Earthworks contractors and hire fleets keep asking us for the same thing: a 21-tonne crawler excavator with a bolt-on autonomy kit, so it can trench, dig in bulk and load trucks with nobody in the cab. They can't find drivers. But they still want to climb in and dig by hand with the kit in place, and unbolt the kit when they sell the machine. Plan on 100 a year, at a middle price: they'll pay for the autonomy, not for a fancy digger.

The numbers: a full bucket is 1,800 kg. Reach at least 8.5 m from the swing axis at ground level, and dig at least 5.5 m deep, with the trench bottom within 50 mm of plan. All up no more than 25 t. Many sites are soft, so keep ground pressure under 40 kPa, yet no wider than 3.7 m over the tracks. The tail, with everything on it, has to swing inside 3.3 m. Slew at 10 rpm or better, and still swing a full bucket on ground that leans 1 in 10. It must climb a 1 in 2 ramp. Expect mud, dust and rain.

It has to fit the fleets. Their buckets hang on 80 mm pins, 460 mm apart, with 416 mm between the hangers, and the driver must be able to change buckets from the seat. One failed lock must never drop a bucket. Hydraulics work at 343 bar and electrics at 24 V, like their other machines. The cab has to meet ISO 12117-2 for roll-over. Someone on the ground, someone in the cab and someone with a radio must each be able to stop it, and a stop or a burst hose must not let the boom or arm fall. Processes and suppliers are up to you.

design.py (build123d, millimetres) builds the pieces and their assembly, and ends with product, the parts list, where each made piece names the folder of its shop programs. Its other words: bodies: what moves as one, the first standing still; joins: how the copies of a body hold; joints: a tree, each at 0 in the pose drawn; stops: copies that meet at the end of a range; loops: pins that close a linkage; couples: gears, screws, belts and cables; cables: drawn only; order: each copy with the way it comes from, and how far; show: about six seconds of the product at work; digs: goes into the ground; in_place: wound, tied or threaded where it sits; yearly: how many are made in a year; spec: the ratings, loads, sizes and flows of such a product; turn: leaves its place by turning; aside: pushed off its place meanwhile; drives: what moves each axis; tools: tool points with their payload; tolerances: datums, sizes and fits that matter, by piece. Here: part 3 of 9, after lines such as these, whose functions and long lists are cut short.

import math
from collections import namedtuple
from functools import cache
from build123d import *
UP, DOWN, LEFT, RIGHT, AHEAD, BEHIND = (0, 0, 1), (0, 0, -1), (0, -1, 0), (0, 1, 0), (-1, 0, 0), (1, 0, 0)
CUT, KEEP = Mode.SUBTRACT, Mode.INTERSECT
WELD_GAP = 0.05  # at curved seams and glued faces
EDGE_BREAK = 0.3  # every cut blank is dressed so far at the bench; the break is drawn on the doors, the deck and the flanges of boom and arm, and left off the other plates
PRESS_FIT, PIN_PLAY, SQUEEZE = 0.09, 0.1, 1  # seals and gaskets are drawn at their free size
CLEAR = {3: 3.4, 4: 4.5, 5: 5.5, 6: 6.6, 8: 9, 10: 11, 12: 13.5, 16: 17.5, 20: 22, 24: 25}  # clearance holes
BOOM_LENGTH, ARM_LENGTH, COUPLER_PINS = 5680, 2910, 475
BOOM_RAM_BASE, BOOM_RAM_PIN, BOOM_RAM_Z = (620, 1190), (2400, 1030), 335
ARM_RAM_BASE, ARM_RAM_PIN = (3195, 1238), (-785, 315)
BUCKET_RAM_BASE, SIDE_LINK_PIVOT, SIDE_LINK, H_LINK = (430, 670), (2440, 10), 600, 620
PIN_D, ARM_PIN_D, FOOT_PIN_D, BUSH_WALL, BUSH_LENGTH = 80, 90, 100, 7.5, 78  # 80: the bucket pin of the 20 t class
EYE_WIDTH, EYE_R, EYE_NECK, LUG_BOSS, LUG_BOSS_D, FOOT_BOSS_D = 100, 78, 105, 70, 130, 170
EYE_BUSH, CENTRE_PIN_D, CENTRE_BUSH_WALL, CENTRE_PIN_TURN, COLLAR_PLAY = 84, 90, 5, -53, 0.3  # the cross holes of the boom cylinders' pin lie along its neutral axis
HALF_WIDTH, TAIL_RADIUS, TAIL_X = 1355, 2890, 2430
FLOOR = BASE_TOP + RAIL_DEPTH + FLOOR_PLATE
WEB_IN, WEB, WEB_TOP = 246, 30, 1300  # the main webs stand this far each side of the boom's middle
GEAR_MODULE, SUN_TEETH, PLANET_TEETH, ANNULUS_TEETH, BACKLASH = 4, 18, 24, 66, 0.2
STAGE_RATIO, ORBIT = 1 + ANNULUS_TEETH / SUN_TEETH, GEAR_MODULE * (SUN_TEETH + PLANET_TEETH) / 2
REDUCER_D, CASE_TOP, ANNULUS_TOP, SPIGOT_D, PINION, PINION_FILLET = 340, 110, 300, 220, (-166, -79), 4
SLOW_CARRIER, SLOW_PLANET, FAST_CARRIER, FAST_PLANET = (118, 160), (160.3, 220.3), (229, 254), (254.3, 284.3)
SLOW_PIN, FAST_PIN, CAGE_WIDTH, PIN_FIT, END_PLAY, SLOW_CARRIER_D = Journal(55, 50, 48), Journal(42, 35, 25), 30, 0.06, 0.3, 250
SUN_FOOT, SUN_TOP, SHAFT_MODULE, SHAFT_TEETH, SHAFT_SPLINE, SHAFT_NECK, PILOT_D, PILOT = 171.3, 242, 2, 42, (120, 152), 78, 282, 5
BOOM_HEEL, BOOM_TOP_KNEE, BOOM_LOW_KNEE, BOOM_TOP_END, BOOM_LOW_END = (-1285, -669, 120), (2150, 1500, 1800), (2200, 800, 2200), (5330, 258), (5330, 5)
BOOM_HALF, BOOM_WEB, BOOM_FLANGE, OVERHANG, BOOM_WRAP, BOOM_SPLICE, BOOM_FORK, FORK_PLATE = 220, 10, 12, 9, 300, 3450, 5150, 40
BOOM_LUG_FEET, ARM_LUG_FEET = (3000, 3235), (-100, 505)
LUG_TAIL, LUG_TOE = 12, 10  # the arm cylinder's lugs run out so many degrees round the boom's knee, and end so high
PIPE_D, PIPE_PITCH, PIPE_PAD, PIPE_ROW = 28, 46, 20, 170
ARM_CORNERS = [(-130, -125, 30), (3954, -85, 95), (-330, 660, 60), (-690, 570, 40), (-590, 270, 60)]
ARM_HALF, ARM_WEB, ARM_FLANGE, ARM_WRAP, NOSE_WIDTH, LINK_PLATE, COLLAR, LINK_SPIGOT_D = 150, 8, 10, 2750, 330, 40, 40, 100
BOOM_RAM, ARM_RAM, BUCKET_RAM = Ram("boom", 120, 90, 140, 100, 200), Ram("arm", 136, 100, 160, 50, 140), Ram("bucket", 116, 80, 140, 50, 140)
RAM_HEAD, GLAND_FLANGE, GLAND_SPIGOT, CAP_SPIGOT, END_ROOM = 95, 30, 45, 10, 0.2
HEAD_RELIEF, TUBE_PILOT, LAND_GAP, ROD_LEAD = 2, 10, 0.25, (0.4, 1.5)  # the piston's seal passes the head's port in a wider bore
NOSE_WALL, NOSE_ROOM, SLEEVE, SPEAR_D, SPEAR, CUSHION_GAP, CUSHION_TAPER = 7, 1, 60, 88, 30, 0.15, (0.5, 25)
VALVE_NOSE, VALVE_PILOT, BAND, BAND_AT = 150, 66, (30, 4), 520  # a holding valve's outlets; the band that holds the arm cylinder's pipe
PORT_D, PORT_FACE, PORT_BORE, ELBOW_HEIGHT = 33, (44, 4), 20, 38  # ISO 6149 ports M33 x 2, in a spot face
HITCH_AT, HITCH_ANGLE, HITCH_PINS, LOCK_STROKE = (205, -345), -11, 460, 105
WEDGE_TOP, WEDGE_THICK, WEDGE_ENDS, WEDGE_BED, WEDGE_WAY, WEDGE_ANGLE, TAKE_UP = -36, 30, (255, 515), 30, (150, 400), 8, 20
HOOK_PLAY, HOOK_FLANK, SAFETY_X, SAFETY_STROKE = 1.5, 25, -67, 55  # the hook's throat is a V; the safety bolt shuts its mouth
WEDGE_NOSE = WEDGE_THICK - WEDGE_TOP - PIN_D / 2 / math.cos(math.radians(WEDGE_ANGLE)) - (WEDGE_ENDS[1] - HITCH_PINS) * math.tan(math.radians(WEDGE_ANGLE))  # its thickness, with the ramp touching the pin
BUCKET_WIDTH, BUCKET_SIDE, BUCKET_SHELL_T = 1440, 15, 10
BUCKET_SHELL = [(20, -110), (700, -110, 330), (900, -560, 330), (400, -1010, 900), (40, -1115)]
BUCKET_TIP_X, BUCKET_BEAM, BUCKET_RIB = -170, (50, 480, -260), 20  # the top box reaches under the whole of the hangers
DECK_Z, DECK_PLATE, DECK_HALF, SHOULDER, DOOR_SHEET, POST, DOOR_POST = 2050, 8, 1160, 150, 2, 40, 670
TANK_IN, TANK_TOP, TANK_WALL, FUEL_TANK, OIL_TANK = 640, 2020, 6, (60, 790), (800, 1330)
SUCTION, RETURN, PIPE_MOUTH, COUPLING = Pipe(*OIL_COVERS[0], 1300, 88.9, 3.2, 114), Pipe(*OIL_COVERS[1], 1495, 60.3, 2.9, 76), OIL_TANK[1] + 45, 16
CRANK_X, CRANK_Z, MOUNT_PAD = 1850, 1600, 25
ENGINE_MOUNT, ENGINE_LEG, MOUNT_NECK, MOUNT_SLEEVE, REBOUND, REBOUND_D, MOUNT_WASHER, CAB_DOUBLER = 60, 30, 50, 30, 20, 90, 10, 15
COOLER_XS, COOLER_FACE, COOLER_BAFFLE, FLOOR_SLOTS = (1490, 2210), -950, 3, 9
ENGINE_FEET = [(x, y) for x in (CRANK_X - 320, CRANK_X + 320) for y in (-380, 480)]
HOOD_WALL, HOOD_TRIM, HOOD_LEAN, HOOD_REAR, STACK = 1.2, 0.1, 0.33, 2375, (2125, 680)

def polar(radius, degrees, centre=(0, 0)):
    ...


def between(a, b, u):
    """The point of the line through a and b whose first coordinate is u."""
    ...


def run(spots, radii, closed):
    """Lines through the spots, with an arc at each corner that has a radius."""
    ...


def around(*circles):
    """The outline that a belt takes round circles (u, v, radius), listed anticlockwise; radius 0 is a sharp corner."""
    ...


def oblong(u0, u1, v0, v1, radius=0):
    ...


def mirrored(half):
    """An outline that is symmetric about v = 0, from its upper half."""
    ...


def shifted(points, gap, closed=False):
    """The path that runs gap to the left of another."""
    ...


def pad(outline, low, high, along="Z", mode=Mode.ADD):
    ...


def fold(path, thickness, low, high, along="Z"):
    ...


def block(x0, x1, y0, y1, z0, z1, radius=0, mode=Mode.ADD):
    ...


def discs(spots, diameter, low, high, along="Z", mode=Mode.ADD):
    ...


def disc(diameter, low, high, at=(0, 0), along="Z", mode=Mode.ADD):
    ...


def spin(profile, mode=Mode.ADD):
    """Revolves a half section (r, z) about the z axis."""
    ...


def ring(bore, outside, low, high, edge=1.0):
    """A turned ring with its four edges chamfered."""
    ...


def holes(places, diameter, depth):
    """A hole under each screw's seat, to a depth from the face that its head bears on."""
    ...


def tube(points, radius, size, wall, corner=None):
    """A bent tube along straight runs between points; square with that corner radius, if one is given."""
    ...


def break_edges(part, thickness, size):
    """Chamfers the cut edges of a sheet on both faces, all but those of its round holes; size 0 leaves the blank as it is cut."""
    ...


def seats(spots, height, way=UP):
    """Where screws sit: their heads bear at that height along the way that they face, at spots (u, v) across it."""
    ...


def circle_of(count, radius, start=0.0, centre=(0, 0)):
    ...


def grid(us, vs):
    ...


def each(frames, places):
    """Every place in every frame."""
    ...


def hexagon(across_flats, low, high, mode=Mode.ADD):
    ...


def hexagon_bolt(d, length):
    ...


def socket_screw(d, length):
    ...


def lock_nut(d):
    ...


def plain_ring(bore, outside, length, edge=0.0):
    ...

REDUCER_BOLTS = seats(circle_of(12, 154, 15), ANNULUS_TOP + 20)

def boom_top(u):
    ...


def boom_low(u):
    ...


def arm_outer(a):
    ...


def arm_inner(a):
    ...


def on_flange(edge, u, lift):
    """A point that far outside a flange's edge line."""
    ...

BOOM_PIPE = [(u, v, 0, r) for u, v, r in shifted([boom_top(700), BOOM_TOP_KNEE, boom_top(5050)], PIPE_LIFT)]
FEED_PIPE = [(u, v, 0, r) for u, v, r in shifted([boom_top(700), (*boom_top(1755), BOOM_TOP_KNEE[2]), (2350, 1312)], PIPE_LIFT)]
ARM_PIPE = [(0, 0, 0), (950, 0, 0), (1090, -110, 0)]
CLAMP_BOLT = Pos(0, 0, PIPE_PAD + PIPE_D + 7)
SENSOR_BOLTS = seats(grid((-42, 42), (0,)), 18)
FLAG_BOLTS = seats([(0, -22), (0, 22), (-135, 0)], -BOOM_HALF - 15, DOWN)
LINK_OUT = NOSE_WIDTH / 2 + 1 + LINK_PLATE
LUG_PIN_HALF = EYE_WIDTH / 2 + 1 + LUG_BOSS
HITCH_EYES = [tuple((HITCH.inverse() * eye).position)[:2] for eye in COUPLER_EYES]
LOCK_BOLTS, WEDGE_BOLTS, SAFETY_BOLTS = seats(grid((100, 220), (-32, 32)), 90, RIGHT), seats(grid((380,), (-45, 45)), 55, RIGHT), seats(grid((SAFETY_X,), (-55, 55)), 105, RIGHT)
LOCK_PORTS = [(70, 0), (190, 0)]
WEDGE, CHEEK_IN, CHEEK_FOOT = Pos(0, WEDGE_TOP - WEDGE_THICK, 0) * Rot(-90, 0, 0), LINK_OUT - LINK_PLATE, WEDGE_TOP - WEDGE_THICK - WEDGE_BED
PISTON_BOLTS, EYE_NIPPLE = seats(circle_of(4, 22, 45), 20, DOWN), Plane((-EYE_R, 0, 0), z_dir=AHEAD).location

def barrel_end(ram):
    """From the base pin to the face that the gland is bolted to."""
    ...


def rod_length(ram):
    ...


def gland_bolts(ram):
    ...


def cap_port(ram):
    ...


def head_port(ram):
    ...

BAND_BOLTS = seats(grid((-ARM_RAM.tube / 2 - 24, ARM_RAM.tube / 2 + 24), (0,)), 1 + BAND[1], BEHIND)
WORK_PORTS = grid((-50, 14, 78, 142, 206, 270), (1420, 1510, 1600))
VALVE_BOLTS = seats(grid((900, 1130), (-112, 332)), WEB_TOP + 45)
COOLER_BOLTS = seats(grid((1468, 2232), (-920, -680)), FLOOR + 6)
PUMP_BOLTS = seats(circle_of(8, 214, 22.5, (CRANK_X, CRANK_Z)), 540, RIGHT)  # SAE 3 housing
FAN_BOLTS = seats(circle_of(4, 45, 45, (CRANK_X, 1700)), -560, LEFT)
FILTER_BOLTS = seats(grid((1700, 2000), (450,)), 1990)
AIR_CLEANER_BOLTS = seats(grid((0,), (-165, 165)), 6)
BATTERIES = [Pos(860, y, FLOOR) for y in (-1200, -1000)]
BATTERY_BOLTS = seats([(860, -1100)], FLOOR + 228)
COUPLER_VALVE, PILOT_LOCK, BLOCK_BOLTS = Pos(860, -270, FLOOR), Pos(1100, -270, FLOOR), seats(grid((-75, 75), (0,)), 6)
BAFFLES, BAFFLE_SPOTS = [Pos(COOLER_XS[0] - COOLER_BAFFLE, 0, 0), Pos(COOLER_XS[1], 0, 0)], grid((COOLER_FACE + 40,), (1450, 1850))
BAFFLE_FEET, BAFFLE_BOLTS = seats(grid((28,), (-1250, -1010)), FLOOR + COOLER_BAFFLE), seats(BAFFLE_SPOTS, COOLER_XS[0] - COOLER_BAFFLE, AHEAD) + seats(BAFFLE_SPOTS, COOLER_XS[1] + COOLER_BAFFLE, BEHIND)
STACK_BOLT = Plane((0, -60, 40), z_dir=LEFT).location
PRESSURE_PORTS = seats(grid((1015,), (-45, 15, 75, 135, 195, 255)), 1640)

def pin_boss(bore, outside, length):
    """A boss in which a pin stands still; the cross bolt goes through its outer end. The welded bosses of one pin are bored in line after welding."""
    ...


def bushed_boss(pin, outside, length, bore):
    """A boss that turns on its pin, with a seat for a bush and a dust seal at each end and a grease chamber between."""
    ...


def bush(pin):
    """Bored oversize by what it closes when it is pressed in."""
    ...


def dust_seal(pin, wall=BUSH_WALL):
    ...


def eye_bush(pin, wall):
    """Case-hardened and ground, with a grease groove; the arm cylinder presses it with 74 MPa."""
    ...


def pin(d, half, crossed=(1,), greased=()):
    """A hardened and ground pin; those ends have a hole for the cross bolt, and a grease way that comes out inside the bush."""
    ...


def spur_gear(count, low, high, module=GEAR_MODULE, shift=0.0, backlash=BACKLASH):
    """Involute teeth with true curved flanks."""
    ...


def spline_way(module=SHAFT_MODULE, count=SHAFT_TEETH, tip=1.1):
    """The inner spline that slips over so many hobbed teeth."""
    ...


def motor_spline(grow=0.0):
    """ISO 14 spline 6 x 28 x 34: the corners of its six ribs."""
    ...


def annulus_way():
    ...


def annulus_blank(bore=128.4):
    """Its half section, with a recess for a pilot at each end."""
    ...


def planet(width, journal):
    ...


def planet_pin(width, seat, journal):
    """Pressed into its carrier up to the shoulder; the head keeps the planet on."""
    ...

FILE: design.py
def make_needle_cage():
    return plain_ring(FAST_PIN.pin + 0.02, FAST_PIN.bore - 0.05, CAGE_WIDTH)


def make_slow_planet_pin():
    return planet_pin(2 * CAGE_WIDTH, 40, SLOW_PIN)


def make_ring_gear():
    with BuildPart() as part:
        spin(annulus_blank(128))
        pad(annulus_way(), CASE_TOP, ANNULUS_TOP, mode=CUT)
        holes([Rot(0, 0, -180 / ANNULUS_TEETH) * seat for seat in REDUCER_BOLTS], CLEAR[16], 330)
    return part.part


def make_slow_sun():
    """Its upper end is turned down as a spline for the fast carrier, which rests on the shoulder."""
    with BuildPart() as part:
        spur_gear(SUN_TEETH, SUN_FOOT, SUN_TOP)
        spin(oblong(37, 45, *FAST_CARRIER), CUT)
        holes(seats([(0, 0)], SUN_TOP), 8, 20)
    return part.part


def make_fast_carrier():
    with BuildPart() as part:
        disc(230, *FAST_CARRIER)
        pad(spline_way(GEAR_MODULE, SUN_TEETH, 0.4), *FAST_CARRIER, mode=CUT)
        disc(92, SUN_TOP, FAST_CARRIER[1], mode=CUT)
        discs(circle_of(3, ORBIT), FAST_PIN.seat, *FAST_CARRIER, mode=CUT)
    return part.part


def make_sun_retainer():
    with BuildPart() as part:
        ring(CLEAR[8], 90, SUN_TOP, SUN_TOP + 3, 0)
    return part.part


def make_socket_screw_m8x16():
    return socket_screw(8, 16)


def make_fast_planet():
    return planet(CAGE_WIDTH, FAST_PIN)


def make_fast_planet_pin():
    return planet_pin(CAGE_WIDTH, 25, FAST_PIN)


def make_swing_motor_shaft():
    """Splined shaft and the cylinder block."""
    with BuildPart() as part:
        spin([(0, FAST_PLANET[0] + 1), (14.025, FAST_PLANET[0] + 1), (14.025, FAST_PLANET[1]), (22, FAST_PLANET[1]), (22, 380), (70, 380), (70, 490), (0, 490)])
        pad(motor_spline(-0.03), FAST_PLANET[0] + 1, FAST_PLANET[1])
    return part.part


def make_swing_motor():
    """Flange with pilot and oil filler, barrel with the disc brake, and the valve head with two relief cartridges."""
    with BuildPart() as part:
        pilot, foot = PILOT_D / 2 - 0.05, ANNULUS_TOP - PILOT
        spin([(22.1, foot), (pilot, foot), (pilot, ANNULUS_TOP), (REDUCER_D / 2, ANNULUS_TOP), (REDUCER_D / 2, ANNULUS_TOP + 20), (125, ANNULUS_TOP + 20), (105, 370), (115, 420), (115, 510), (0, 510), (0, 491), (71, 491), (71, 379), (22.1, 379)])
        block(-95, 95, -85, 85, 510, 620, 15)
        discs([(-50, 570), (50, 570)], 46, -125, 125, "Y")
        discs([(-45, 0), (45, 0)], 50, 620, 640)
        disc(26, ANNULUS_TOP, 400, (-126, 0))
        holes(REDUCER_BOLTS, CLEAR[16], 20)
    return part.part


def make_fast_sun():
    """Pressed on the motor's spline by its ground bore."""
    with BuildPart() as part:
        spur_gear(SUN_TEETH, *FAST_PLANET)
        disc(28, *FAST_PLANET, mode=CUT)
        pad(motor_spline(), *FAST_PLANET, mode=CUT)
    return part.part


def make_reducer_stud():
    with BuildPart() as part:
        disc(16, -365, 0)
    return part.part


def make_lock_nut_m16():
    return lock_nut(16)


# Boom

def flange(path, thickness, half, edge):
    """A top or bottom plate that follows the side plates' edge."""
    with BuildPart() as part:
        fold(shifted(path, WELD_GAP), thickness, -half - OVERHANG, half + OVERHANG)
        break_edges(part, thickness, edge)
    return part.part


def baffle(low, high, u, half):
    with BuildPart() as part:
        pad(oblong(low + 6, high - 6, -half, half, 12), u - 4, u + 4, "X")
    return part.part


def lug_baffle(u):
    """Stands under a foot of the arm cylinder's lugs, and is welded to the top plate."""
    with BuildPart() as part:
        pad(oblong(boom_low(u)[1] + 8, boom_top(u + 6)[1], BOOM_WEB - BOOM_HALF, BOOM_HALF - BOOM_WEB, 12), u - 6, u + 6, "X")
    return part.part


def ram_lug(eye, feet):
    with BuildPart() as part:
        pad(around((*feet[0], 0), (*feet[1], 0), (*eye, 92)), 0, 25)
        disc(LUG_BOSS_D + 2 * WELD_GAP, 0, 25, eye, mode=CUT)
    return part.part


LUG_ZS = [Pos(0, 0, -80), Pos(0, 0, 55)]


def make_boom_rear_top_plate(edge=EDGE_BREAK):
    return flange([boom_top(BOOM_WRAP), BOOM_TOP_KNEE, boom_top(BOOM_SPLICE)], BOOM_FLANGE, BOOM_HALF, edge)


def make_boom_front_top_plate(edge=EDGE_BREAK):
    return flange([boom_top(BOOM_SPLICE + WELD_GAP), BOOM_TOP_END], BOOM_FLANGE, BOOM_HALF, edge)


def make_boom_rear_side():
    with BuildPart() as part:
        pad([BOOM_HEEL, BOOM_LOW_KNEE, boom_low(BOOM_SPLICE), boom_top(BOOM_SPLICE), BOOM_TOP_KNEE], 0, BOOM_WEB)
        disc(FOOT_BOSS_D + 2 * WELD_GAP, 0, BOOM_WEB, mode=CUT)
        disc(100, 0, BOOM_WEB, BOOM_RAM_PIN, mode=CUT)
    return part.part


def make_boom_front_side():
    with BuildPart() as part:
        pad([boom_low(BOOM_SPLICE), boom_low(BOOM_FORK), boom_top(BOOM_FORK), boom_top(BOOM_SPLICE)], 0, BOOM_WEB)
    return part.part


def make_boom_fork():
    with BuildPart() as part:
        pad(around((*boom_low(BOOM_FORK), 0), (*BOOM_LOW_END, 0), (BOOM_LENGTH, 0, 115), (*BOOM_TOP_END, 0), (*boom_top(BOOM_FORK), 0)), 0, FORK_PLATE)
        disc(LUG_BOSS_D + 2 * WELD_GAP, 0, FORK_PLATE, (BOOM_LENGTH, 0), mode=CUT)
        disc(12, 0, FORK_PLATE, (BOOM_LENGTH + FLAG_BOLTS[2].position.X, 0), mode=CUT)
    return part.part


def make_fork_boss():
    return plain_ring(ARM_PIN_D, LUG_BOSS_D, FORK_PLATE, 1.0)


def make_boom_rear_baffle():
    return baffle(boom_low(1300)[1], boom_top(1300)[1], 1300, BOOM_HALF - BOOM_WEB)


def make_boom_middle_baffle():
    return lug_baffle(BOOM_LUG_FEET[0] + 10)


def make_boom_front_baffle():
    return lug_baffle(BOOM_LUG_FEET[1] - 10)


def make_boom_end_plate():
    return baffle(boom_low(5315)[1] - 3, boom_top(5315)[1] + 3, 5315, BOOM_HALF - FORK_PLATE)


def make_boom_centre_tube():
    return plain_ring(110, 160, 2 * (BOOM_HALF - BOOM_WEB))


def make_boom_foot_boss():
    return bushed_boss(FOOT_PIN_D, FOOT_BOSS_D, 2 * WEB_IN - 2, 110)


def make_boom_centre_boss():
    with BuildPart() as part:
        r, height = CENTRE_PIN_D / 2, BOOM_RAM_Z - EYE_WIDTH / 2 - 1 - BOOM_HALF
        spin([(r + 1, 0), (135, 0), (135, 10), (70, 30), (70, height - 1), (69, height), (r + 1, height), (r, height - 1), (r, 1)])
        disc(CLEAR[16], -80, 80, (0, height - 18), "X", CUT)
    return part.part


def make_boom_rear_bottom_plate(edge=EDGE_BREAK):
    return flange([boom_low(BOOM_SPLICE), BOOM_LOW_KNEE, boom_low(BOOM_WRAP)], BOOM_FLANGE, BOOM_HALF, edge)


def make_boom_front_bottom_plate(edge=EDGE_BREAK):
    return flange([BOOM_LOW_END, boom_low(BOOM_SPLICE + WELD_GAP)], BOOM_FLANGE, BOOM_HALF, edge)


def make_boom_foot_wrap(edge=EDGE_BREAK):
    return flange([boom_low(BOOM_WRAP - WELD_GAP), BOOM_HEEL, boom_top(BOOM_WRAP - WELD_GAP)], BOOM_FLANGE, BOOM_HALF, edge)


def make_boom_cylinder_lug():
    """Its long tail leads the arm cylinder's push into the top plate."""
    centre, radius = shifted([BOOM_HEEL, BOOM_TOP_KNEE, BOOM_TOP_END], -BOOM_TOP_KNEE[2])[1], BOOM_TOP_KNEE[2] + BOOM_FLANGE + 2 * WELD_GAP
    square = math.degrees(math.atan2(BOOM_TOP_END[0] - BOOM_TOP_KNEE[0], BOOM_TOP_KNEE[1] - BOOM_TOP_END[1]))
    sole = [polar(radius, square + LUG_TAIL * share, centre) for share in (1, 0.5, 0)]
    toe, foot = polar(radius + LUG_TOE, square + LUG_TAIL, centre), on_flange(boom_top, BOOM_LUG_FEET[1], BOOM_FLANGE + 2 * WELD_GAP)
    with BuildPart() as part:
        pad(around((*foot, 0), (*ARM_RAM_BASE, 92), (*toe, 0))[:-1] + [Edge.make_line(toe, sole[0]), Edge.make_three_point_arc(*sole), Edge.make_line(sole[-1], foot)], 0, 25)
        disc(LUG_BOSS_D + 2 * WELD_GAP, 0, 25, ARM_RAM_BASE, mode=CUT)
    return part.part


def make_pipe_pad():
    with BuildPart() as part:
        block(-20, 20, -44, 44, 0, PIPE_PAD)
        disc(10, 0, PIPE_PAD, mode=CUT)
    return part.part


def make_lamp_guard():
    with BuildPart() as part:
        fold([(-75, 0), (-75, 130, 6), (75, 130, 6), (75, 0)], 4, -70, 60, "X")
        disc(CLEAR[10], 130, 134, mode=CUT)
    return part.part


def make_sensor_pad():
    with BuildPart() as part:
        block(-58, 58, -30, 30, 0, 12, 8)
        holes(SENSOR_BOLTS, 6, 18)
    return part.part


def make_foot_bush():
    return bush(FOOT_PIN_D)


def make_foot_seal():
    return dust_seal(FOOT_PIN_D)


def make_boom_pipe():
    with BuildPart() as part:
        tube(BOOM_PIPE, 0, PIPE_D, 4)
    return part.part


def make_feed_pipe():
    with BuildPart() as part:
        tube(FEED_PIPE, 0, PIPE_D, 4)
    return part.part


def make_pipe_clamp():
    with BuildPart() as part:
        block(-18, 18, -44, 44, PIPE_PAD + PIPE_D / 2, CLAMP_BOLT.position.Z, 4)
        discs(grid((-PIPE_PITCH / 2, PIPE_PITCH / 2), (PIPE_PAD + PIPE_D / 2,)), PIPE_D, -18, 18, "X", CUT)
        holes([CLAMP_BOLT], CLEAR[10], 30)
    return part.part


def make_bolt_m10x50():
    return hexagon_bolt(10, 50)


def make_work_lamp():
    with BuildPart() as part:
        block(-35, 40, -60, 60, 20, 118, 12)
        disc(36, 118, 130)
        holes([Pos(0, 0, 134)], 10, 24)
    return part.part


def make_foot_pin():
    return pin(FOOT_PIN_D, WEB_IN + 80, greased=(-1, 1))


def make_grease_nipple():
    with BuildPart() as part:
        hexagon(17, 0, 6)
        spin([(0, -10), (7, -10), (7, 0), (2.4, 6), (2.4, 10), (3.3, 11), (2, 14), (0, 14)])
    return part.part


def make_bolt_m16x190():
    return hexagon_bolt(16, 190)


# Arm, links, coupler and bucket

def link_boss():
    """A pin's boss with a spigot that goes through the link's plate."""
    r, spigot, big = PIN_D / 2, LINK_SPIGOT_D / 2, LUG_BOSS_D / 2
    with BuildPart() as part:
        spin([(r + 1, -LINK_PLATE), (spigot - 1, -LINK_PLATE), (spigot, 1 - LINK_PLATE), (spigot, 0), (big - 1, 0), (big, 1), (big, COLLAR - 1), (big - 1, COLLAR), (r + 1, COLLAR), (r, COLLAR - 1), (r, 1 - LINK_PLATE)])
        disc(CLEAR[16], -big, big, (0, COLLAR - 20), "X", CUT)
    return part.part


def make_arm_inner_plate(edge=EDGE_BREAK):
    return flange([arm_inner(ARM_WRAP), arm_inner(40)], ARM_FLANGE, ARM_HALF, edge)


def make_arm_side():
    with BuildPart() as part:
        pad(ARM_CORNERS, 0, ARM_WEB)
        disc(170 + 2 * WELD_GAP, 0, ARM_WEB, mode=CUT)
        discs([SIDE_LINK_PIVOT, (ARM_LENGTH, 0)], 150 + 2 * WELD_GAP, 0, ARM_WEB, mode=CUT)
    return part.part


def make_arm_baffle():
    a = ARM_LUG_FEET[1] + 19
    return baffle(arm_inner(a)[1], arm_outer(a)[1], a, ARM_HALF - ARM_WEB)


def make_arm_inner_web():
    """Stands behind the lugs of both cylinders, and leads their forces to the pivot."""
    with BuildPart() as part:
        a = ARM_LUG_FEET[1] + 15
        pad([ARM_CORNERS[0], arm_inner(a), arm_outer(a), *ARM_CORNERS[2:]], 8.5, 8.5 + ARM_WEB)
        disc(170 + 2 * WELD_GAP, 0, 25, mode=CUT)
    return part.part


def make_arm_pivot_boss():
    return bushed_boss(ARM_PIN_D, 170, 2 * (BOOM_HALF - FORK_PLATE - 1), 100)


def make_nose_boss():
    return bushed_boss(PIN_D, 150, NOSE_WIDTH, 90)


def make_arm_outer_plate(edge=EDGE_BREAK):
    return flange([arm_outer(-150), arm_outer(ARM_WRAP)], ARM_FLANGE, ARM_HALF, edge)


def make_arm_nose_wrap(edge=EDGE_BREAK):
    return flange([arm_outer(ARM_WRAP + WELD_GAP), ARM_CORNERS[1], arm_inner(ARM_WRAP + WELD_GAP)], ARM_FLANGE, ARM_HALF, edge)


def make_arm_heel_plate(edge=EDGE_BREAK):
    return flange([arm_inner(40 - WELD_GAP), ARM_CORNERS[0], ARM_CORNERS[4], ARM_CORNERS[3], ARM_CORNERS[2], arm_outer(-150 - WELD_GAP)], ARM_FLANGE, ARM_HALF, edge)


def make_arm_heel_lug():
    with BuildPart() as part:
        back = shifted([between(ARM_CORNERS[0], ARM_CORNERS[4], -440), ARM_CORNERS[4], (-678, 534)], ARM_FLANGE + 2 * WELD_GAP)
        pad(around((*back[2][:2], 0), (*ARM_RAM_PIN, 92), (*back[0][:2], 0))[:-1] + run([Vector(p[:2]) for p in back], [p[2] for p in back], False), 0, 25)
        disc(LUG_BOSS_D + 2 * WELD_GAP, 0, 25, ARM_RAM_PIN, mode=CUT)
    return part.part


def make_arm_cylinder_lug():
    return ram_lug(BUCKET_RAM_BASE, [on_flange(arm_outer, a, ARM_FLANGE + WELD_GAP) for a in ARM_LUG_FEET])


def make_pivot_bush():
    return bush(ARM_PIN_D)


def make_pivot_seal():
    return dust_seal(ARM_PIN_D)


def make_bush():
    return bush(PIN_D)


def make_pin_seal():
    return dust_seal(PIN_D)


def make_arm_pipe():
    with BuildPart() as part:
        tube(ARM_PIPE, 90, PIPE_D, 4)
    return part.part


def make_arm_pivot_pin():
    with BuildPart() as part:
        add(pin(ARM_PIN_D, BOOM_HALF, (), (1,)))
        holes(FLAG_BOLTS[:2], 12, 47)
    return part.part


def make_pin_flag():
    with BuildPart() as part:
        pad(around((FLAG_BOLTS[2].position.X, 0, 30), (0, 0, 62)), -BOOM_HALF - 15, -BOOM_HALF)
        holes(FLAG_BOLTS, CLEAR[12], 15)
    return part.part


# Cylinders, along z from the base pin

def ram_barrel(ram):
    return plain_ring(ram.bore, ram.tube, round(barrel_end(ram) - RAM_HEAD - EYE_NECK - ram.cap, 1))

def ram_cap(ram):
    """Its port opens into the pocket for the piston's spear."""
    r, spigot, pocket, top = ram.tube / 2, ram.bore / 2 - 0.3, SPEAR_D / 2 + CUSHION_GAP, ram.cap + CAP_SPIGOT
    edge = min(10, cap_port(ram).position.Z - PORT_FACE[0] / 2)  # the chamfer stays clear of the port's spot face
    with BuildPart() as part:
        spin([(0, 0), (r - 1.2 * edge, 0), (r, edge), (r, ram.cap), (spigot, ram.cap), (spigot, top - 1), (spigot - 1, top), (pocket, top), (pocket, top - SPEAR - 5), (0, top - SPEAR - 5)])
        holes([cap_port(ram) * Pos(0, 0, PORT_FACE[1])], *PORT_FACE)
        holes([cap_port(ram)], PORT_D, 22)
        holes([cap_port(ram)], PORT_D - 2, 46)
    return part.part


def ram_head(ram):
    """Centred on the tube. Past the port, a cone of 14 degrees leads the piston's seal into the bore."""
    r, wide, pilot, big, foot = ram.bore / 2, ram.bore / 2 + HEAD_RELIEF, ram.tube / 2 + WELD_GAP, ram.bore / 2 + 35, -RAM_HEAD - TUBE_PILOT
    with BuildPart() as part:
        spin([(r, -RAM_HEAD), (pilot, -RAM_HEAD), (pilot, foot), (big - 10, foot), (big, foot + 8), (big, -1), (big - 1, 0), (wide + 1.5, 0), (wide, -5), (wide, 12 - RAM_HEAD), (r, 4 - RAM_HEAD)])
        holes(gland_bolts(ram), 16, GLAND_FLANGE + 36)
        holes([head_port(ram) * Pos(0, 0, PORT_FACE[1])], *PORT_FACE)
        holes([head_port(ram)], PORT_D, 45)
    return part.part


def ram_gland(ram):
    """Grooves for the O-ring and its back-up ring outside, and for the guide ring, the rod seal and the wiper inside. The oil leaves through the holes in its cushion sleeve."""
    r, sleeve, spigot, big = ram.rod / 2 + 0.2, ram.bore / 2 - 0.05, ram.bore / 2 + HEAD_RELIEF - 0.05, ram.bore / 2 + 35
    pocket, end, mouth = ram.rod / 2 + NOSE_WALL + CUSHION_GAP, -GLAND_SPIGOT - SLEEVE, ram.rod / 2 + 2.5
    with BuildPart() as part:
        spin([(r, -GLAND_SPIGOT), (pocket, -GLAND_SPIGOT), (pocket, end + 1), (pocket + 1, end), (sleeve - 1.5, end), (sleeve, -RAM_HEAD), (sleeve, -GLAND_SPIGOT), (spigot, 4 - GLAND_SPIGOT), (spigot, 0),
              (big, 0), (big, GLAND_FLANGE - 2), (big - 2, GLAND_FLANGE), (mouth, GLAND_FLANGE), (mouth, 21), (r, 21)])
        spin(oblong(ram.bore / 2 + HEAD_RELIEF - 4, big, -30, -22), CUT)
        spin(oblong(r - 1, ram.rod / 2 + 2.5, -39, -14), CUT)
        spin(oblong(r - 1, ram.rod / 2 + 7, -8, 4), CUT)
        spin(oblong(r - 1, ram.rod / 2 + 4, 21, 28), CUT)
        holes(gland_bolts(ram), CLEAR[16], GLAND_FLANGE)
        for along in "XY":
            disc(PORT_BORE, -big, big, (0, -GLAND_SPIGOT - 12), along, CUT)
    return part.part


def ram_piston(ram):
    """Grooves for the seal and two wear rings. Its shoulder lands on the gland's sleeve. Nose and spear are the cushions' tapered plungers; their floating rings are left out"""
    r, nose, spear, socket, floor, (ease, taper) = ram.bore / 2 - LAND_GAP, ram.rod / 2 + NOSE_WALL, SPEAR_D / 2, ram.rod / 2 + 0.05, ram.piston - 15, CUSHION_TAPER
    shoulder, tip = ram.piston - SLEEVE, ram.piston - NOSE_ROOM
    with BuildPart() as part:
        spin([(38, -SPEAR), (spear - ease, -SPEAR), (spear, taper / 2 - SPEAR), (spear, 0), (r - 1, 0), (r, 1), (r, shoulder - 1), (r - 1, shoulder), (nose, shoulder), (nose, tip - taper), (nose - ease, tip),
              (socket + 1, tip), (socket, tip - 1), (socket, floor), (10, floor), (10, 20), (38, 20)])
        for low, high, depth in ((7, 22, 3), (30, 42, 7), (50, 65, 3)):
            spin(oblong(ram.bore / 2 - depth, r + 1, low, high), CUT)
        spin(oblong(socket - 1, ram.rod / 2 + 2.45, floor + 7, floor + 11), CUT)
        holes(PISTON_BOLTS, CLEAR[16], floor - 20)
    return part.part


def ram_rod(ram):
    """Ground before it is plated. Too long to be turned, it has a short lead-in, and takes the gland's seals over a fitting cone that is screwed to its end"""
    r, length = (ram.rod - PIN_PLAY) / 2, rod_length(ram)
    with BuildPart() as part:
        spin([(0, 0), (r - ROD_LEAD[0], 0), (r, ROD_LEAD[1]), (r, length - 0.4), (r - 0.4, length), (0, length)])
        holes(each(Pos(0, 0, -20), PISTON_BOLTS), 16, 36)
    return part.part


def wear_ring(bore, outside, width):
    return plain_ring(bore, outside, width)


def gland_o_ring(ram):
    with BuildPart() as part:
        Torus(ram.bore / 2 + HEAD_RELIEF - 1.5, 2.5)
    return part.part


def back_up_ring(ram):
    return plain_ring(ram.bore + 2 * HEAD_RELIEF - 8, ram.bore + 2 * HEAD_RELIEF, 2)


def ram_eye(bore):
    with BuildPart() as part:
        pad(around((0, 0, EYE_R), (EYE_NECK, -52, 0), (EYE_NECK, 52, 0)), -EYE_WIDTH / 2, EYE_WIDTH / 2)
        disc(bore, -EYE_WIDTH / 2, EYE_WIDTH / 2, mode=CUT)
        holes([EYE_NIPPLE], 14, 40)
    return part.part


def make_cylinder_eye():
    return ram_eye(PIN_D + 2 * BUSH_WALL)


def make_eye_bush():
    return eye_bush(PIN_D, BUSH_WALL)


def make_boom_rod_eye():
    return ram_eye(CENTRE_PIN_D + 2 * CENTRE_BUSH_WALL)


def make_boom_eye_bush():
    return eye_bush(CENTRE_PIN_D, CENTRE_BUSH_WALL)


def make_boom_eye_seal():
    return dust_seal(CENTRE_PIN_D, CENTRE_BUSH_WALL)


def make_holding_valve():
    """Its hollow bolt screws into the cylinder's port. It shuts if a hose bursts, and pilot oil opens it to lower the load."""
    with BuildPart() as part:
        disc(PORT_D, -18, 0)
        disc(41, 0, 6)
        block(-40, VALVE_NOSE - 20, -38, 38, 6, 80, 6)
        hexagon(41, 80, 94)
        disc(30, VALVE_NOSE - 20, VALVE_NOSE, (0, ELBOW_HEIGHT), "X")
        disc(16, VALVE_NOSE - 20, VALVE_NOSE, (0, VALVE_PILOT), "X")
        discs([(55, 0), (100, 0)], 26, 80, 100)
        disc(PORT_BORE, -18, ELBOW_HEIGHT + 5, mode=CUT)
        disc(PORT_BORE - 1, 0, VALVE_NOSE, (0, ELBOW_HEIGHT), "X", CUT)
    return part.part


def make_band_clamp():
    """One half; the two bolts close the gap between its ears and the other half's."""
    (width, thick), r = BAND, ARM_RAM.tube / 2
    with BuildPart() as part:
        disc(2 * (r + thick), -width / 2, width / 2)
        block(1, 1 + thick, -r - 40, r + 40, -width / 2, width / 2)
        disc(2 * r, -width, width, mode=CUT)
        block(-2 * r, 1, -2 * r, 2 * r, -width, width, mode=CUT)
        holes(BAND_BOLTS, CLEAR[10], thick)
    return part.part


def make_port_elbow():
    with BuildPart() as part:
        disc(PORT_D, -18, 0)
        disc(41, 0, 5)
        hexagon(41, 5, 16)
        block(-18, 18, -18, 18, 16, ELBOW_HEIGHT + 18, 5)
        disc(30, 18, 55, (0, ELBOW_HEIGHT), "X")
        disc(PORT_BORE, -18, ELBOW_HEIGHT + 5, mode=CUT)
        disc(PORT_BORE - 1, 0, 55, (0, ELBOW_HEIGHT), "X", CUT)
    return part.part


def make_boom_barrel():
    return ram_barrel(BOOM_RAM)


def make_boom_cylinder_cap():
    return ram_cap(BOOM_RAM)


def make_boom_cylinder_head():
    return ram_head(BOOM_RAM)


def make_boom_gland():
    return ram_gland(BOOM_RAM)


def make_boom_piston():
    return ram_piston(BOOM_RAM)


def make_boom_rod():
    return ram_rod(BOOM_RAM)


def make_boom_piston_seal():
    return plain_ring(BOOM_RAM.bore - 14, BOOM_RAM.bore + 2 * SQUEEZE, 12)


def make_boom_wear_ring():
    return wear_ring(BOOM_RAM.bore - 6, BOOM_RAM.bore, 15)


def make_boom_guide_ring():
    return wear_ring(BOOM_RAM.rod, BOOM_RAM.rod + 5, 25)


def make_boom_rod_seal():
    return plain_ring(BOOM_RAM.rod - 2 * SQUEEZE, BOOM_RAM.rod + 14, 12)


def make_boom_wiper():
    return plain_ring(BOOM_RAM.rod - SQUEEZE, BOOM_RAM.rod + 8, 7)


def make_boom_gland_o_ring():
    return gland_o_ring(BOOM_RAM)


def make_boom_back_up_ring():
    return back_up_ring(BOOM_RAM)


def make_boom_piston_o_ring():
    with BuildPart() as part:
        Torus(BOOM_RAM.rod / 2 + 1.25, 1.55)  # JIS G90
    return part.part


def make_arm_barrel():
    return ram_barrel(ARM_RAM)


def make_arm_cylinder_cap():
    return ram_cap(ARM_RAM)


def make_arm_cylinder_head():
    return ram_head(ARM_RAM)


def make_arm_gland():
    return ram_gland(ARM_RAM)


def make_arm_piston():
    return ram_piston(ARM_RAM)


def make_arm_rod():
    return ram_rod(ARM_RAM)


def make_arm_piston_seal():
    return plain_ring(ARM_RAM.bore - 14, ARM_RAM.bore + 2 * SQUEEZE, 12)


def make_arm_wear_ring():
    return wear_ring(ARM_RAM.bore - 6, ARM_RAM.bore, 15)


def make_arm_guide_ring():
    return wear_ring(ARM_RAM.rod, ARM_RAM.rod + 5, 25)


def make_arm_rod_seal():
    return plain_ring(ARM_RAM.rod - 2 * SQUEEZE, ARM_RAM.rod + 14, 12)


def make_arm_wiper():
    return plain_ring(ARM_RAM.rod - SQUEEZE, ARM_RAM.rod + 8, 7)


def make_arm_gland_o_ring():
    return gland_o_ring(ARM_RAM)


def make_arm_back_up_ring():
    return back_up_ring(ARM_RAM)


def make_arm_piston_o_ring():
    with BuildPart() as part:
        Torus(ARM_RAM.rod / 2 + 1.25, 1.55)  # JIS G100
    return part.part


def make_bucket_barrel():
    return ram_barrel(BUCKET_RAM)


def make_bucket_cylinder_cap():
    return ram_cap(BUCKET_RAM)


def make_bucket_cylinder_head():
    return ram_head(BUCKET_RAM)


def make_bucket_gland():
    return ram_gland(BUCKET_RAM)


def make_bucket_piston():
    return ram_piston(BUCKET_RAM)


def make_bucket_rod():
    return ram_rod(BUCKET_RAM)


def make_bucket_piston_seal():
    return plain_ring(BUCKET_RAM.bore - 14, BUCKET_RAM.bore + 2 * SQUEEZE, 12)


def make_bucket_wear_ring():
    return wear_ring(BUCKET_RAM.bore - 6, BUCKET_RAM.bore, 15)


def make_bucket_guide_ring():
    return wear_ring(BUCKET_RAM.rod, BUCKET_RAM.rod + 5, 25)


def make_bucket_rod_seal():
    return plain_ring(BUCKET_RAM.rod - 2 * SQUEEZE, BUCKET_RAM.rod + 14, 12)


def make_bucket_wiper():
    return plain_ring(BUCKET_RAM.rod - SQUEEZE, BUCKET_RAM.rod + 8, 7)


def make_bucket_gland_o_ring():
    return gland_o_ring(BUCKET_RAM)


def make_bucket_back_up_ring():
    return back_up_ring(BUCKET_RAM)


def make_bucket_piston_o_ring():
    with BuildPart() as part:
        Torus(BUCKET_RAM.rod / 2 + 1.25, 1.55)  # JIS G80
    return part.part


def make_short_pin():
    return pin(PIN_D, LUG_PIN_HALF)


def make_socket_screw_m16x190():
    return socket_screw(16, 190)


def make_socket_screw_m16x55():
    return socket_screw(16, 55)


def make_bolt_m16x150():
    return hexagon_bolt(16, 150)


def make_boom_cylinder_pin():
    """A boom cylinder's 388 kN bend it with 280 MPa."""
    with BuildPart() as part:
        add(pin(CENTRE_PIN_D, BOOM_RAM_Z + EYE_WIDTH / 2 + 1 + COLLAR, (-1, 1)))
        disc(CLEAR[16], -CENTRE_PIN_D, CENTRE_PIN_D, (0, BOOM_RAM_Z - EYE_WIDTH / 2 - 19), "X", CUT)
    return part.part


def make_pin_collar():
    return pin_boss(CENTRE_PIN_D + COLLAR_PLAY, LUG_BOSS_D, COLLAR)


def make_bolt_m16x160():
    return hexagon_bolt(16, 160)


def make_coupler_cheek():
    """A hook for the bucket's front pin and a seat for the rear one; the wedge draws both pins home."""
    with BuildPart() as part:
        nose, heel = HITCH_EYES
        r, flank = PIN_D / 2, math.radians(HOOK_FLANK)
        mouth, apex = r + HOOK_PLAY, r / math.sin(flank)
        pad(around((-50, -70, 0), (-10, CHEEK_FOOT, 0), (WEDGE_WAY[1], CHEEK_FOOT, 0), (WEDGE_WAY[1], -38, 0), (530, -8, 30), (530, 80, 40), (*heel, 92), (*nose, 92), (-110, 110, 0), (-90, mouth + 1, 0), (-50, mouth + 1, 0)), 0, LINK_PLATE)
        discs(HITCH_EYES, LINK_SPIGOT_D + 2 * WELD_GAP, 0, LINK_PLATE, mode=CUT)
        pad(mirrored([(-130, mouth), (apex - mouth / math.tan(flank), mouth), (apex, 0, 30)]), 0, LINK_PLATE, mode=CUT)
        pad([(HITCH_PINS - 53, -100), (HITCH_PINS + r + 4, -100), (HITCH_PINS + r + 4, r, r), (HITCH_PINS - r - 4, r, r)], 0, LINK_PLATE, mode=CUT)
    return part.part


def make_coupler_bridge():
    with BuildPart() as part:
        pad(oblong(-113, 290, -CHEEK_IN, CHEEK_IN), 70, 90, "Y")
        holes(LOCK_BOLTS, CLEAR[12], 20)
        holes(SAFETY_BOLTS, 12, 35)
        discs(LOCK_PORTS, 30, 70, 90, "Y", CUT)
        disc(51, 70, 90, (SAFETY_X, 0), "Y", CUT)
    return part.part


def make_wedge_bed():
    with BuildPart() as part:
        pad(oblong(*WEDGE_WAY, -CHEEK_IN, CHEEK_IN), CHEEK_FOOT, CHEEK_FOOT + WEDGE_BED, "Y")
    return part.part


def make_wedge_guide():
    with BuildPart() as part:
        block(*WEDGE_WAY, WEDGE_TOP + 0.5, WEDGE_TOP + 25.5, 0, 25)
    return part.part


def make_coupler_boss():
    return link_boss()


def make_lock_cylinder_rod():
    with BuildPart() as part:
        disc(35, 160, 360, (35, 0), "X")
        disc(49.8, 160, 185, (35, 0), "X")
        block(360, 400, WEDGE_TOP, 55, -65, 65)
        holes(WEDGE_BOLTS, CLEAR[12], 96)
    return part.part


def make_lock_cylinder():
    """With the wedge home it has stroke left to take up wear."""
    with BuildPart() as part:
        block(45, 250, 0, 70, -48, 48)
        disc(50, 160 - LOCK_STROKE, 185 + TAKE_UP, (35, 0), "X", CUT)
        disc(35.2, 185, 250, (35, 0), "X", CUT)
        holes(LOCK_BOLTS, 12, 45)
    return part.part


def make_safety_lock():
    with BuildPart() as part:
        pad(oblong(SAFETY_X - 36, SAFETY_X + 36, -75, 75, 10), 90, 105, "Y")
        disc(70, 105, 195, (SAFETY_X, 0), "Y")
        disc(50.2, 90, 115, (SAFETY_X, 0), "Y", CUT)
        disc(56.2, 115, 125 + SAFETY_STROKE, (SAFETY_X, 0), "Y", CUT)
        holes(SAFETY_BOLTS, CLEAR[12], 15)
    return part.part


def make_safety_lock_bolt():
    """The second lock (ISO 13031): its spring keeps it across the front hook, whatever becomes of the wedge."""
    with BuildPart() as part:
        disc(50, -10, 115, (SAFETY_X, 0), "Y")
        disc(56, 115, 125, (SAFETY_X, 0), "Y")
    return part.part


def make_bolt_m12x40():
    return hexagon_bolt(12, 40)


def make_bucket_shell():
    with BuildPart() as part:
        fold(BUCKET_SHELL, BUCKET_SHELL_T, BUCKET_SIDE - BUCKET_WIDTH / 2, BUCKET_WIDTH / 2 - BUCKET_SIDE)
    return part.part


def make_bucket_beam():
    """A channel that makes a closed box with the shell; full breakout twists it with 50 MPa. It is plug-welded to the ribs."""
    with BuildPart() as part:
        (front, back, low), top = BUCKET_BEAM, BUCKET_SHELL[0][1]
        fold([(front, top), (front, low, 25), (back, low, 25), (back, top)], BUCKET_SHELL_T, BUCKET_SIDE - BUCKET_WIDTH / 2, BUCKET_WIDTH / 2 - BUCKET_SIDE)
    return part.part


def make_bucket_rib():
    """Stands in the top box, under a hanger."""
    with BuildPart() as part:
        (front, back, low), top = BUCKET_BEAM, BUCKET_SHELL[0][1]
        pad(shifted([(front, top), (front, low, 26), (back, low, 26), (back, top)], BUCKET_SHELL_T), -BUCKET_RIB / 2, BUCKET_RIB / 2)
    return part.part


def make_bucket_side():
    with BuildPart() as part:
        rim = shifted(BUCKET_SHELL[:-1] + [between(*BUCKET_SHELL[3:], BUCKET_TIP_X)], BUCKET_SHELL_T + 12)
        pad(rim + [(BUCKET_TIP_X - 5, rim[-1][1] + 50, 10), (115, -520, 900)], 0, BUCKET_SIDE)
    return part.part


def make_cutting_edge():
    with BuildPart() as part:
        pad([(0, -10), (150, -10), (220, 11), (220, 15), (0, 15)], BUCKET_SIDE - BUCKET_WIDTH / 2, BUCKET_WIDTH / 2 - BUCKET_SIDE)
    return part.part


def make_bucket_wear_strip():
    with BuildPart() as part:
        fold(shifted([between(*BUCKET_SHELL[1:3], 790), *BUCKET_SHELL[2:4], between(*BUCKET_SHELL[3:], 80)], BUCKET_SHELL_T + WELD_GAP), 10, -50, 50)
    return part.part


def make_bucket_gusset():
    with BuildPart() as part:
        pad([(15, -112), (15, -300, 30), (60, -400, 15), (180, -260), (50, -260), (50, -112)], -10, 10)
    return part.part


def make_bucket_hanger():
    with BuildPart() as part:
        top = BUCKET_SHELL[0][1] + BUCKET_SHELL_T
        pad(around((25, top, 0), (480, top, 0), (HITCH_PINS, 0, 75), (0, 0, 75)), 0, 30)
        discs([(0, 0), (HITCH_PINS, 0)], PIN_D + 2 * WELD_GAP, 0, 30, mode=CUT)
    return part.part


def make_bucket_pin():
    with BuildPart() as part:
        disc(PIN_D, -LINK_OUT - 44, LINK_OUT + 44)
    return part.part


def make_coupler_wedge():
    """Slides on the bed under the bucket's rear pin, which its self-locking ramp presses into its seat."""
    with BuildPart() as part:
        tail, nose = WEDGE_ENDS
        block(tail, nose, 1.5 - CHEEK_IN, CHEEK_IN - 1.5, 0, WEDGE_THICK, 8)
        pad([(nose, WEDGE_NOSE), (nose, WEDGE_THICK), (nose - (WEDGE_THICK - WEDGE_NOSE) / math.tan(math.radians(WEDGE_ANGLE)), WEDGE_THICK)], -CHEEK_IN, CHEEK_IN, "Y", CUT)
        holes(each(WEDGE.inverse(), WEDGE_BOLTS), 12, 130)
    return part.part


def make_bolt_m12x120():
    return hexagon_bolt(12, 120)


def make_h_link_bar():
    with BuildPart() as part:
        pad([(0, -58), (H_LINK / 2, -45, 900), (H_LINK, -58), (H_LINK, 58), (H_LINK / 2, 45, 900), (0, 58)], 0, LINK_PLATE)
        discs([(0, 0), (H_LINK, 0)], 150 + WELD_GAP, 0, LINK_PLATE, mode=CUT)
    return part.part


def make_h_link_web():
    with BuildPart() as part:
        pad(oblong(230, 470, LINK_PLATE - 160, 160 - LINK_PLATE), -12.5, 12.5, "Y")
    return part.part


def make_h_link_boss():
    return plain_ring(PIN_D + 2 * BUSH_WALL, 150, NOSE_WIDTH / 2 - EYE_WIDTH / 2 - 1, 1.0)


def make_socket_screw_m16x130():
    return socket_screw(16, 130)


def make_side_link():
    with BuildPart() as part:
        pad(around((0, 0, 78), (130, -48, 0), (SIDE_LINK - 130, -48, 0), (SIDE_LINK, 0, 78), (SIDE_LINK - 130, 48, 0), (130, 48, 0)), 0, LINK_PLATE)
        discs([(0, 0), (SIDE_LINK, 0)], LINK_SPIGOT_D + 2 * WELD_GAP, 0, LINK_PLATE, mode=CUT)
    return part.part


def make_link_boss():
    return link_boss()


def make_link_pin():
    return pin(PIN_D, LINK_OUT + COLLAR, (-1, 1), (-1, 1))


# Engine bay


def make_engine_mount():
    with BuildPart() as part:
        r, neck, top = MOUNT_SLEEVE / 2, MOUNT_NECK / 2, ENGINE_MOUNT + ENGINE_LEG
        spin([(r, 0), (55, 0), (55, 8), (46, 14), (46, 46), (55, 52), (55, ENGINE_MOUNT), (neck, ENGINE_MOUNT), (neck, top), (r, top)])
    return part.part


def make_rebound_rubber():
    return plain_ring(MOUNT_SLEEVE, REBOUND_D, REBOUND + 2 * SQUEEZE, 3)


def make_engine_mount_sleeve():
    return plain_ring(21, MOUNT_SLEEVE, ENGINE_MOUNT + ENGINE_LEG + REBOUND)


def make_mount_washer():
    return plain_ring(CLEAR[20], REBOUND_D, MOUNT_WASHER)


def make_engine():
    """Sump, block, head and rocker cover, flywheel housing, four legs, turbocharger, alternator, starter, filters and control unit."""
    with BuildPart() as part:
        foot = FLOOR + MOUNT_PAD + ENGINE_MOUNT
        pad([(CRANK_X + x, z, *r) for z, x, *r in mirrored([(1325, 110, 20), (1460, 150), (1480, 205), (1700, 205), (1800, 150), (2040, 150, 15)])], -450, 400, "Y")
        pad(oblong(CRANK_X - 110, CRANK_X + 110, 2000, 2190, 30), -440, 300, "Y")
        disc(480, 400, 520, (CRANK_X, CRANK_Z), "Y")
        for x, y in ENGINE_FEET:
            side = math.copysign(1, x - CRANK_X)
            pad([(x + side * 55, foot), (x + side * 55, foot + ENGINE_LEG), (x - side * 50, foot + ENGINE_LEG), (CRANK_X + side * 235, 1640), (CRANK_X + side * 180, 1640), (x - side * 110, foot)], y - 55, y + 55, "Y")
        holes(seats(ENGINE_FEET, foot + ENGINE_LEG), MOUNT_NECK, ENGINE_LEG)
        disc(480, 520, 540, (CRANK_X, CRANK_Z), "Y", CUT)
        disc(200, -500, -450, (CRANK_X, CRANK_Z - 60), "Y")
        disc(130, -550, -450, (CRANK_X, 1700), "Y")
        disc(150, -440, -240, (CRANK_X - 215, 1830), "Y")
        disc(115, 120, 400, (CRANK_X - 250, 1690), "Y")
        disc(90, -380, 330, (CRANK_X + 185, 1990), "Y")
        disc(200, -60, 130, (CRANK_X + 230, 1930), "Y")
        disc(110, -380, 300, (CRANK_X - 190, 2000), "Y")
        discs([(CRANK_X - 250, -110), (CRANK_X - 250, 20)], 100, 1520, 1700)
        block(1660, 2040, 400, 500, 1820, 1970)
        block(1660, 1705, 60, 300, 1810, 1930, 8)
        holes(PUMP_BOLTS + FILTER_BOLTS, 12, 50)
        holes(FAN_BOLTS, 10, 35)
    return part.part


def make_pump_group():
    """Drive case, pump barrels with their regulators, suction manifold and the pilot pump."""
    with BuildPart() as part:
        disc(470, 520, 540, (CRANK_X, CRANK_Z), "Y")
        disc(340, 540, 600, (CRANK_X, CRANK_Z), "Y")
        pad(oblong(CRANK_X - 150, CRANK_X + 150, CRANK_Z - 120, CRANK_Z + 120, 50), 600, 720, "Y")
        for side in (-1, 1):
            disc(220, 660, 980, (CRANK_X + side * 125, CRANK_Z), "Y")
            block(CRANK_X + side * 125 - 55, CRANK_X + side * 125 + 55, 740, 940, CRANK_Z + 90, CRANK_Z + 200, 12)
        disc(170, 960, 1100, (CRANK_X + 125, CRANK_Z), "Y")
        disc(110, 960, 1080, (CRANK_X - 125, CRANK_Z), "Y")
        disc(100, CRANK_X - 260, CRANK_X + 180, (SUCTION.y, SUCTION.z), "X")
        discs([(CRANK_X + side * 125, SUCTION.y) for side in (-1, 1)], 80, SUCTION.z, CRANK_Z)
        holes(PUMP_BOLTS, CLEAR[12], 20)
    return part.part


def make_fan():
    with BuildPart() as part:
        disc(190, 0, 10)
        ring(160, 190, -45, 0, 0)
        for k in range(7):
            with Locations(Rot(0, 0, 360 * k / 7) * Pos(205, 0, -15) * Rot(24, 0, 0)):
                Box(240, 105, 5)
        holes(seats(circle_of(4, 45, 45), 10), CLEAR[10], 10)
    return part.part


def make_bolt_m10x25():
    return hexagon_bolt(10, 25)


def make_bolt_m20x110():
    return hexagon_bolt(20, 110)


def make_cooler_pack():
    with BuildPart() as part:
        block(1450, 2250, -950, -650, FLOOR, FLOOR + 6)
        block(*COOLER_XS, COOLER_FACE, -725, FLOOR + 6, 2200, 10)
        for x0, x1 in ((1510, 1740), (1755, 1990), (2005, 2190)):
            block(x0, x1, -950, -935, 1300, 2110, mode=CUT)
        disc(684, -725, -520, (CRANK_X, 1700), "Y")
        disc(672, -745, -520, (CRANK_X, 1700), "Y", CUT)
        disc(60, 2200, 2225, (1620, -830))
        holes(COOLER_BOLTS, CLEAR[10], 6)
        holes(BAFFLE_BOLTS, 10, 22)
    return part.part


def make_cooler_baffle():
    """Walls the cooler's intake off from the engine's hot air. The foam strip between its edge and the door is left out"""
    with BuildPart() as part:
        edge, top = 8 - HALF_WIDTH, DECK_Z - DECK_PLATE - 2
        pad([(edge, FLOOR + 12), (COOLER_FACE - 5, FLOOR + 12), (COOLER_FACE - 5, FLOOR + 30), (COOLER_FACE + 65, FLOOR + 30), (COOLER_FACE + 65, top), (edge, top, SHOULDER - 8)], 0, COOLER_BAFFLE, "X")
        fold([(0, FLOOR + 12), (0, FLOOR, 7), (50, FLOOR)], COOLER_BAFFLE, edge, COOLER_FACE - 5, "Y")
        discs(BAFFLE_SPOTS, CLEAR[10], 0, COOLER_BAFFLE, "X", CUT)
        holes(BAFFLE_FEET, CLEAR[10], COOLER_BAFFLE)
    return part.part


def valve_block(coils):
    with BuildPart() as part:
        block(-90, 90, -20, 20, 0, 6, 5)
        block(-55, 55, -45, 45, 0, 80, 4)
        discs(grid(coils, (-20,)), 32, 80, 135)
        holes(BLOCK_BOLTS, CLEAR[10], 6)
    return part.part


def make_coupler_valve():
    """Keeps 25 MPa on the wedge without current. It unlocks only while the guarded switch in the cab is held and the bucket is curled against its relief."""
    return valve_block((0,))


def make_pilot_lock_valve():
    """Without current it shuts the pilot pump off and dumps the pilot oil, so that every spool centres. Its other coils lift the swing brake and choose the travel speed."""
    return valve_block((-36, 0, 36))


def make_bolt_m10x16():
    return hexagon_bolt(10, 16)


def make_exhaust_filter():
    with BuildPart() as part:
        disc(290, 1600, 2240, (STACK[1] - 20, 2170), "X")
        for x in (1700, 2000):
            block(x - 30, x + 30, 420, 700, 1970, 1990)
            block(x - 30, x + 30, 600, 700, 1990, 2060)
        disc(144, 2250, 2490, STACK)
        disc(114, 2490, 2570, STACK)
        disc(84, 2330, 2570, STACK, mode=CUT)
        holes(FILTER_BOLTS, CLEAR[12], 20)
        holes([Pos(*STACK, 2490) * STACK_BOLT], 8, 20)
    return part.part


def make_main_valve():
    with BuildPart() as part:
        block(870, 1160, -135, 355, WEB_TOP + 20, WEB_TOP + 45, 15)
        block(870, 1160, -80, 300, WEB_TOP + 45, 1640, 15)
        discs(grid((940, 1090), (-25, 65, 155, 245)), 52, 1640, 1740)
        discs(WORK_PORTS, 52, 845, 870, "X")
        discs(grid((20, 200), (1440, 1560)), 40, 1160, 1230, "X")
        holes(VALVE_BOLTS, CLEAR[16], 25)
        holes(PRESSURE_PORTS, 14, 16)
    return part.part


def make_air_cleaner():
    with BuildPart() as part:
        block(-40, 40, -185, 185, 0, 6, 10)
        spin([(0, 6), (125, 6), (125, 400), (135, 400), (135, 430), (125, 430), (120, 500, 20), (0, 500)])
        disc(100, 100, 150, (0, 330), "Y")
        holes(AIR_CLEANER_BOLTS, CLEAR[10], 6)
    return part.part


def make_battery_tray():
    with BuildPart() as part:
        block(675, 1045, -1305, -895, FLOOR, FLOOR + 12, 15)
        for place in BATTERIES:
            block(place.position.X - 165.5, place.position.X + 165.5, place.position.Y - 87, place.position.Y + 87, FLOOR, FLOOR + 12, 8, CUT)
        holes(BATTERY_BOLTS, CLEAR[10], 240)
    return part.part


def make_battery():
    with BuildPart() as part:
        block(-165, 165, -86.5, 86.5, 0, 220, 8)
        discs([(-140, 50), (140, 50)], 18, 220, 240)
    return part.part


def make_battery_clamp():
    with BuildPart() as part:
        block(835, 885, -1270, -935, FLOOR + 220, FLOOR + 228, 8)
        holes(BATTERY_BOLTS, CLEAR[10], 8)
    return part.part


def make_bolt_m10x240():
    return hexagon_bolt(10, 240)


# Tanks and steps

def tank_section(inset):
    return [(TANK_IN + inset, FLOOR + 6), (TANK_IN + inset, TANK_TOP - inset, 56 - inset), (HALF_WIDTH - 5 - inset, TANK_TOP - inset, 124 - inset), (HALF_WIDTH - 5 - inset, FLOOR + 6)]


def tank_shell(tank, openings, diameter, couplings):
    with BuildPart() as part:
        fold(tank_section(TANK_WALL), TANK_WALL, *tank, "X")
        discs(openings, diameter, TANK_TOP - TANK_WALL, TANK_TOP, mode=CUT)
        holes(couplings, 16, TANK_WALL)
    return part.part


def tank_elbow(pipe):
    """Turns from the pipe up to a strainer or filter."""
    with BuildPart() as part:
        with BuildSketch(Plane.XY.offset(pipe.bend)):
            Circle(pipe.d / 2)
            Circle(pipe.d / 2 - pipe.wall, mode=CUT)
        revolve(axis=Axis((pipe.bend, 0, pipe.bend), LEFT), revolution_arc=90)
    return part.part
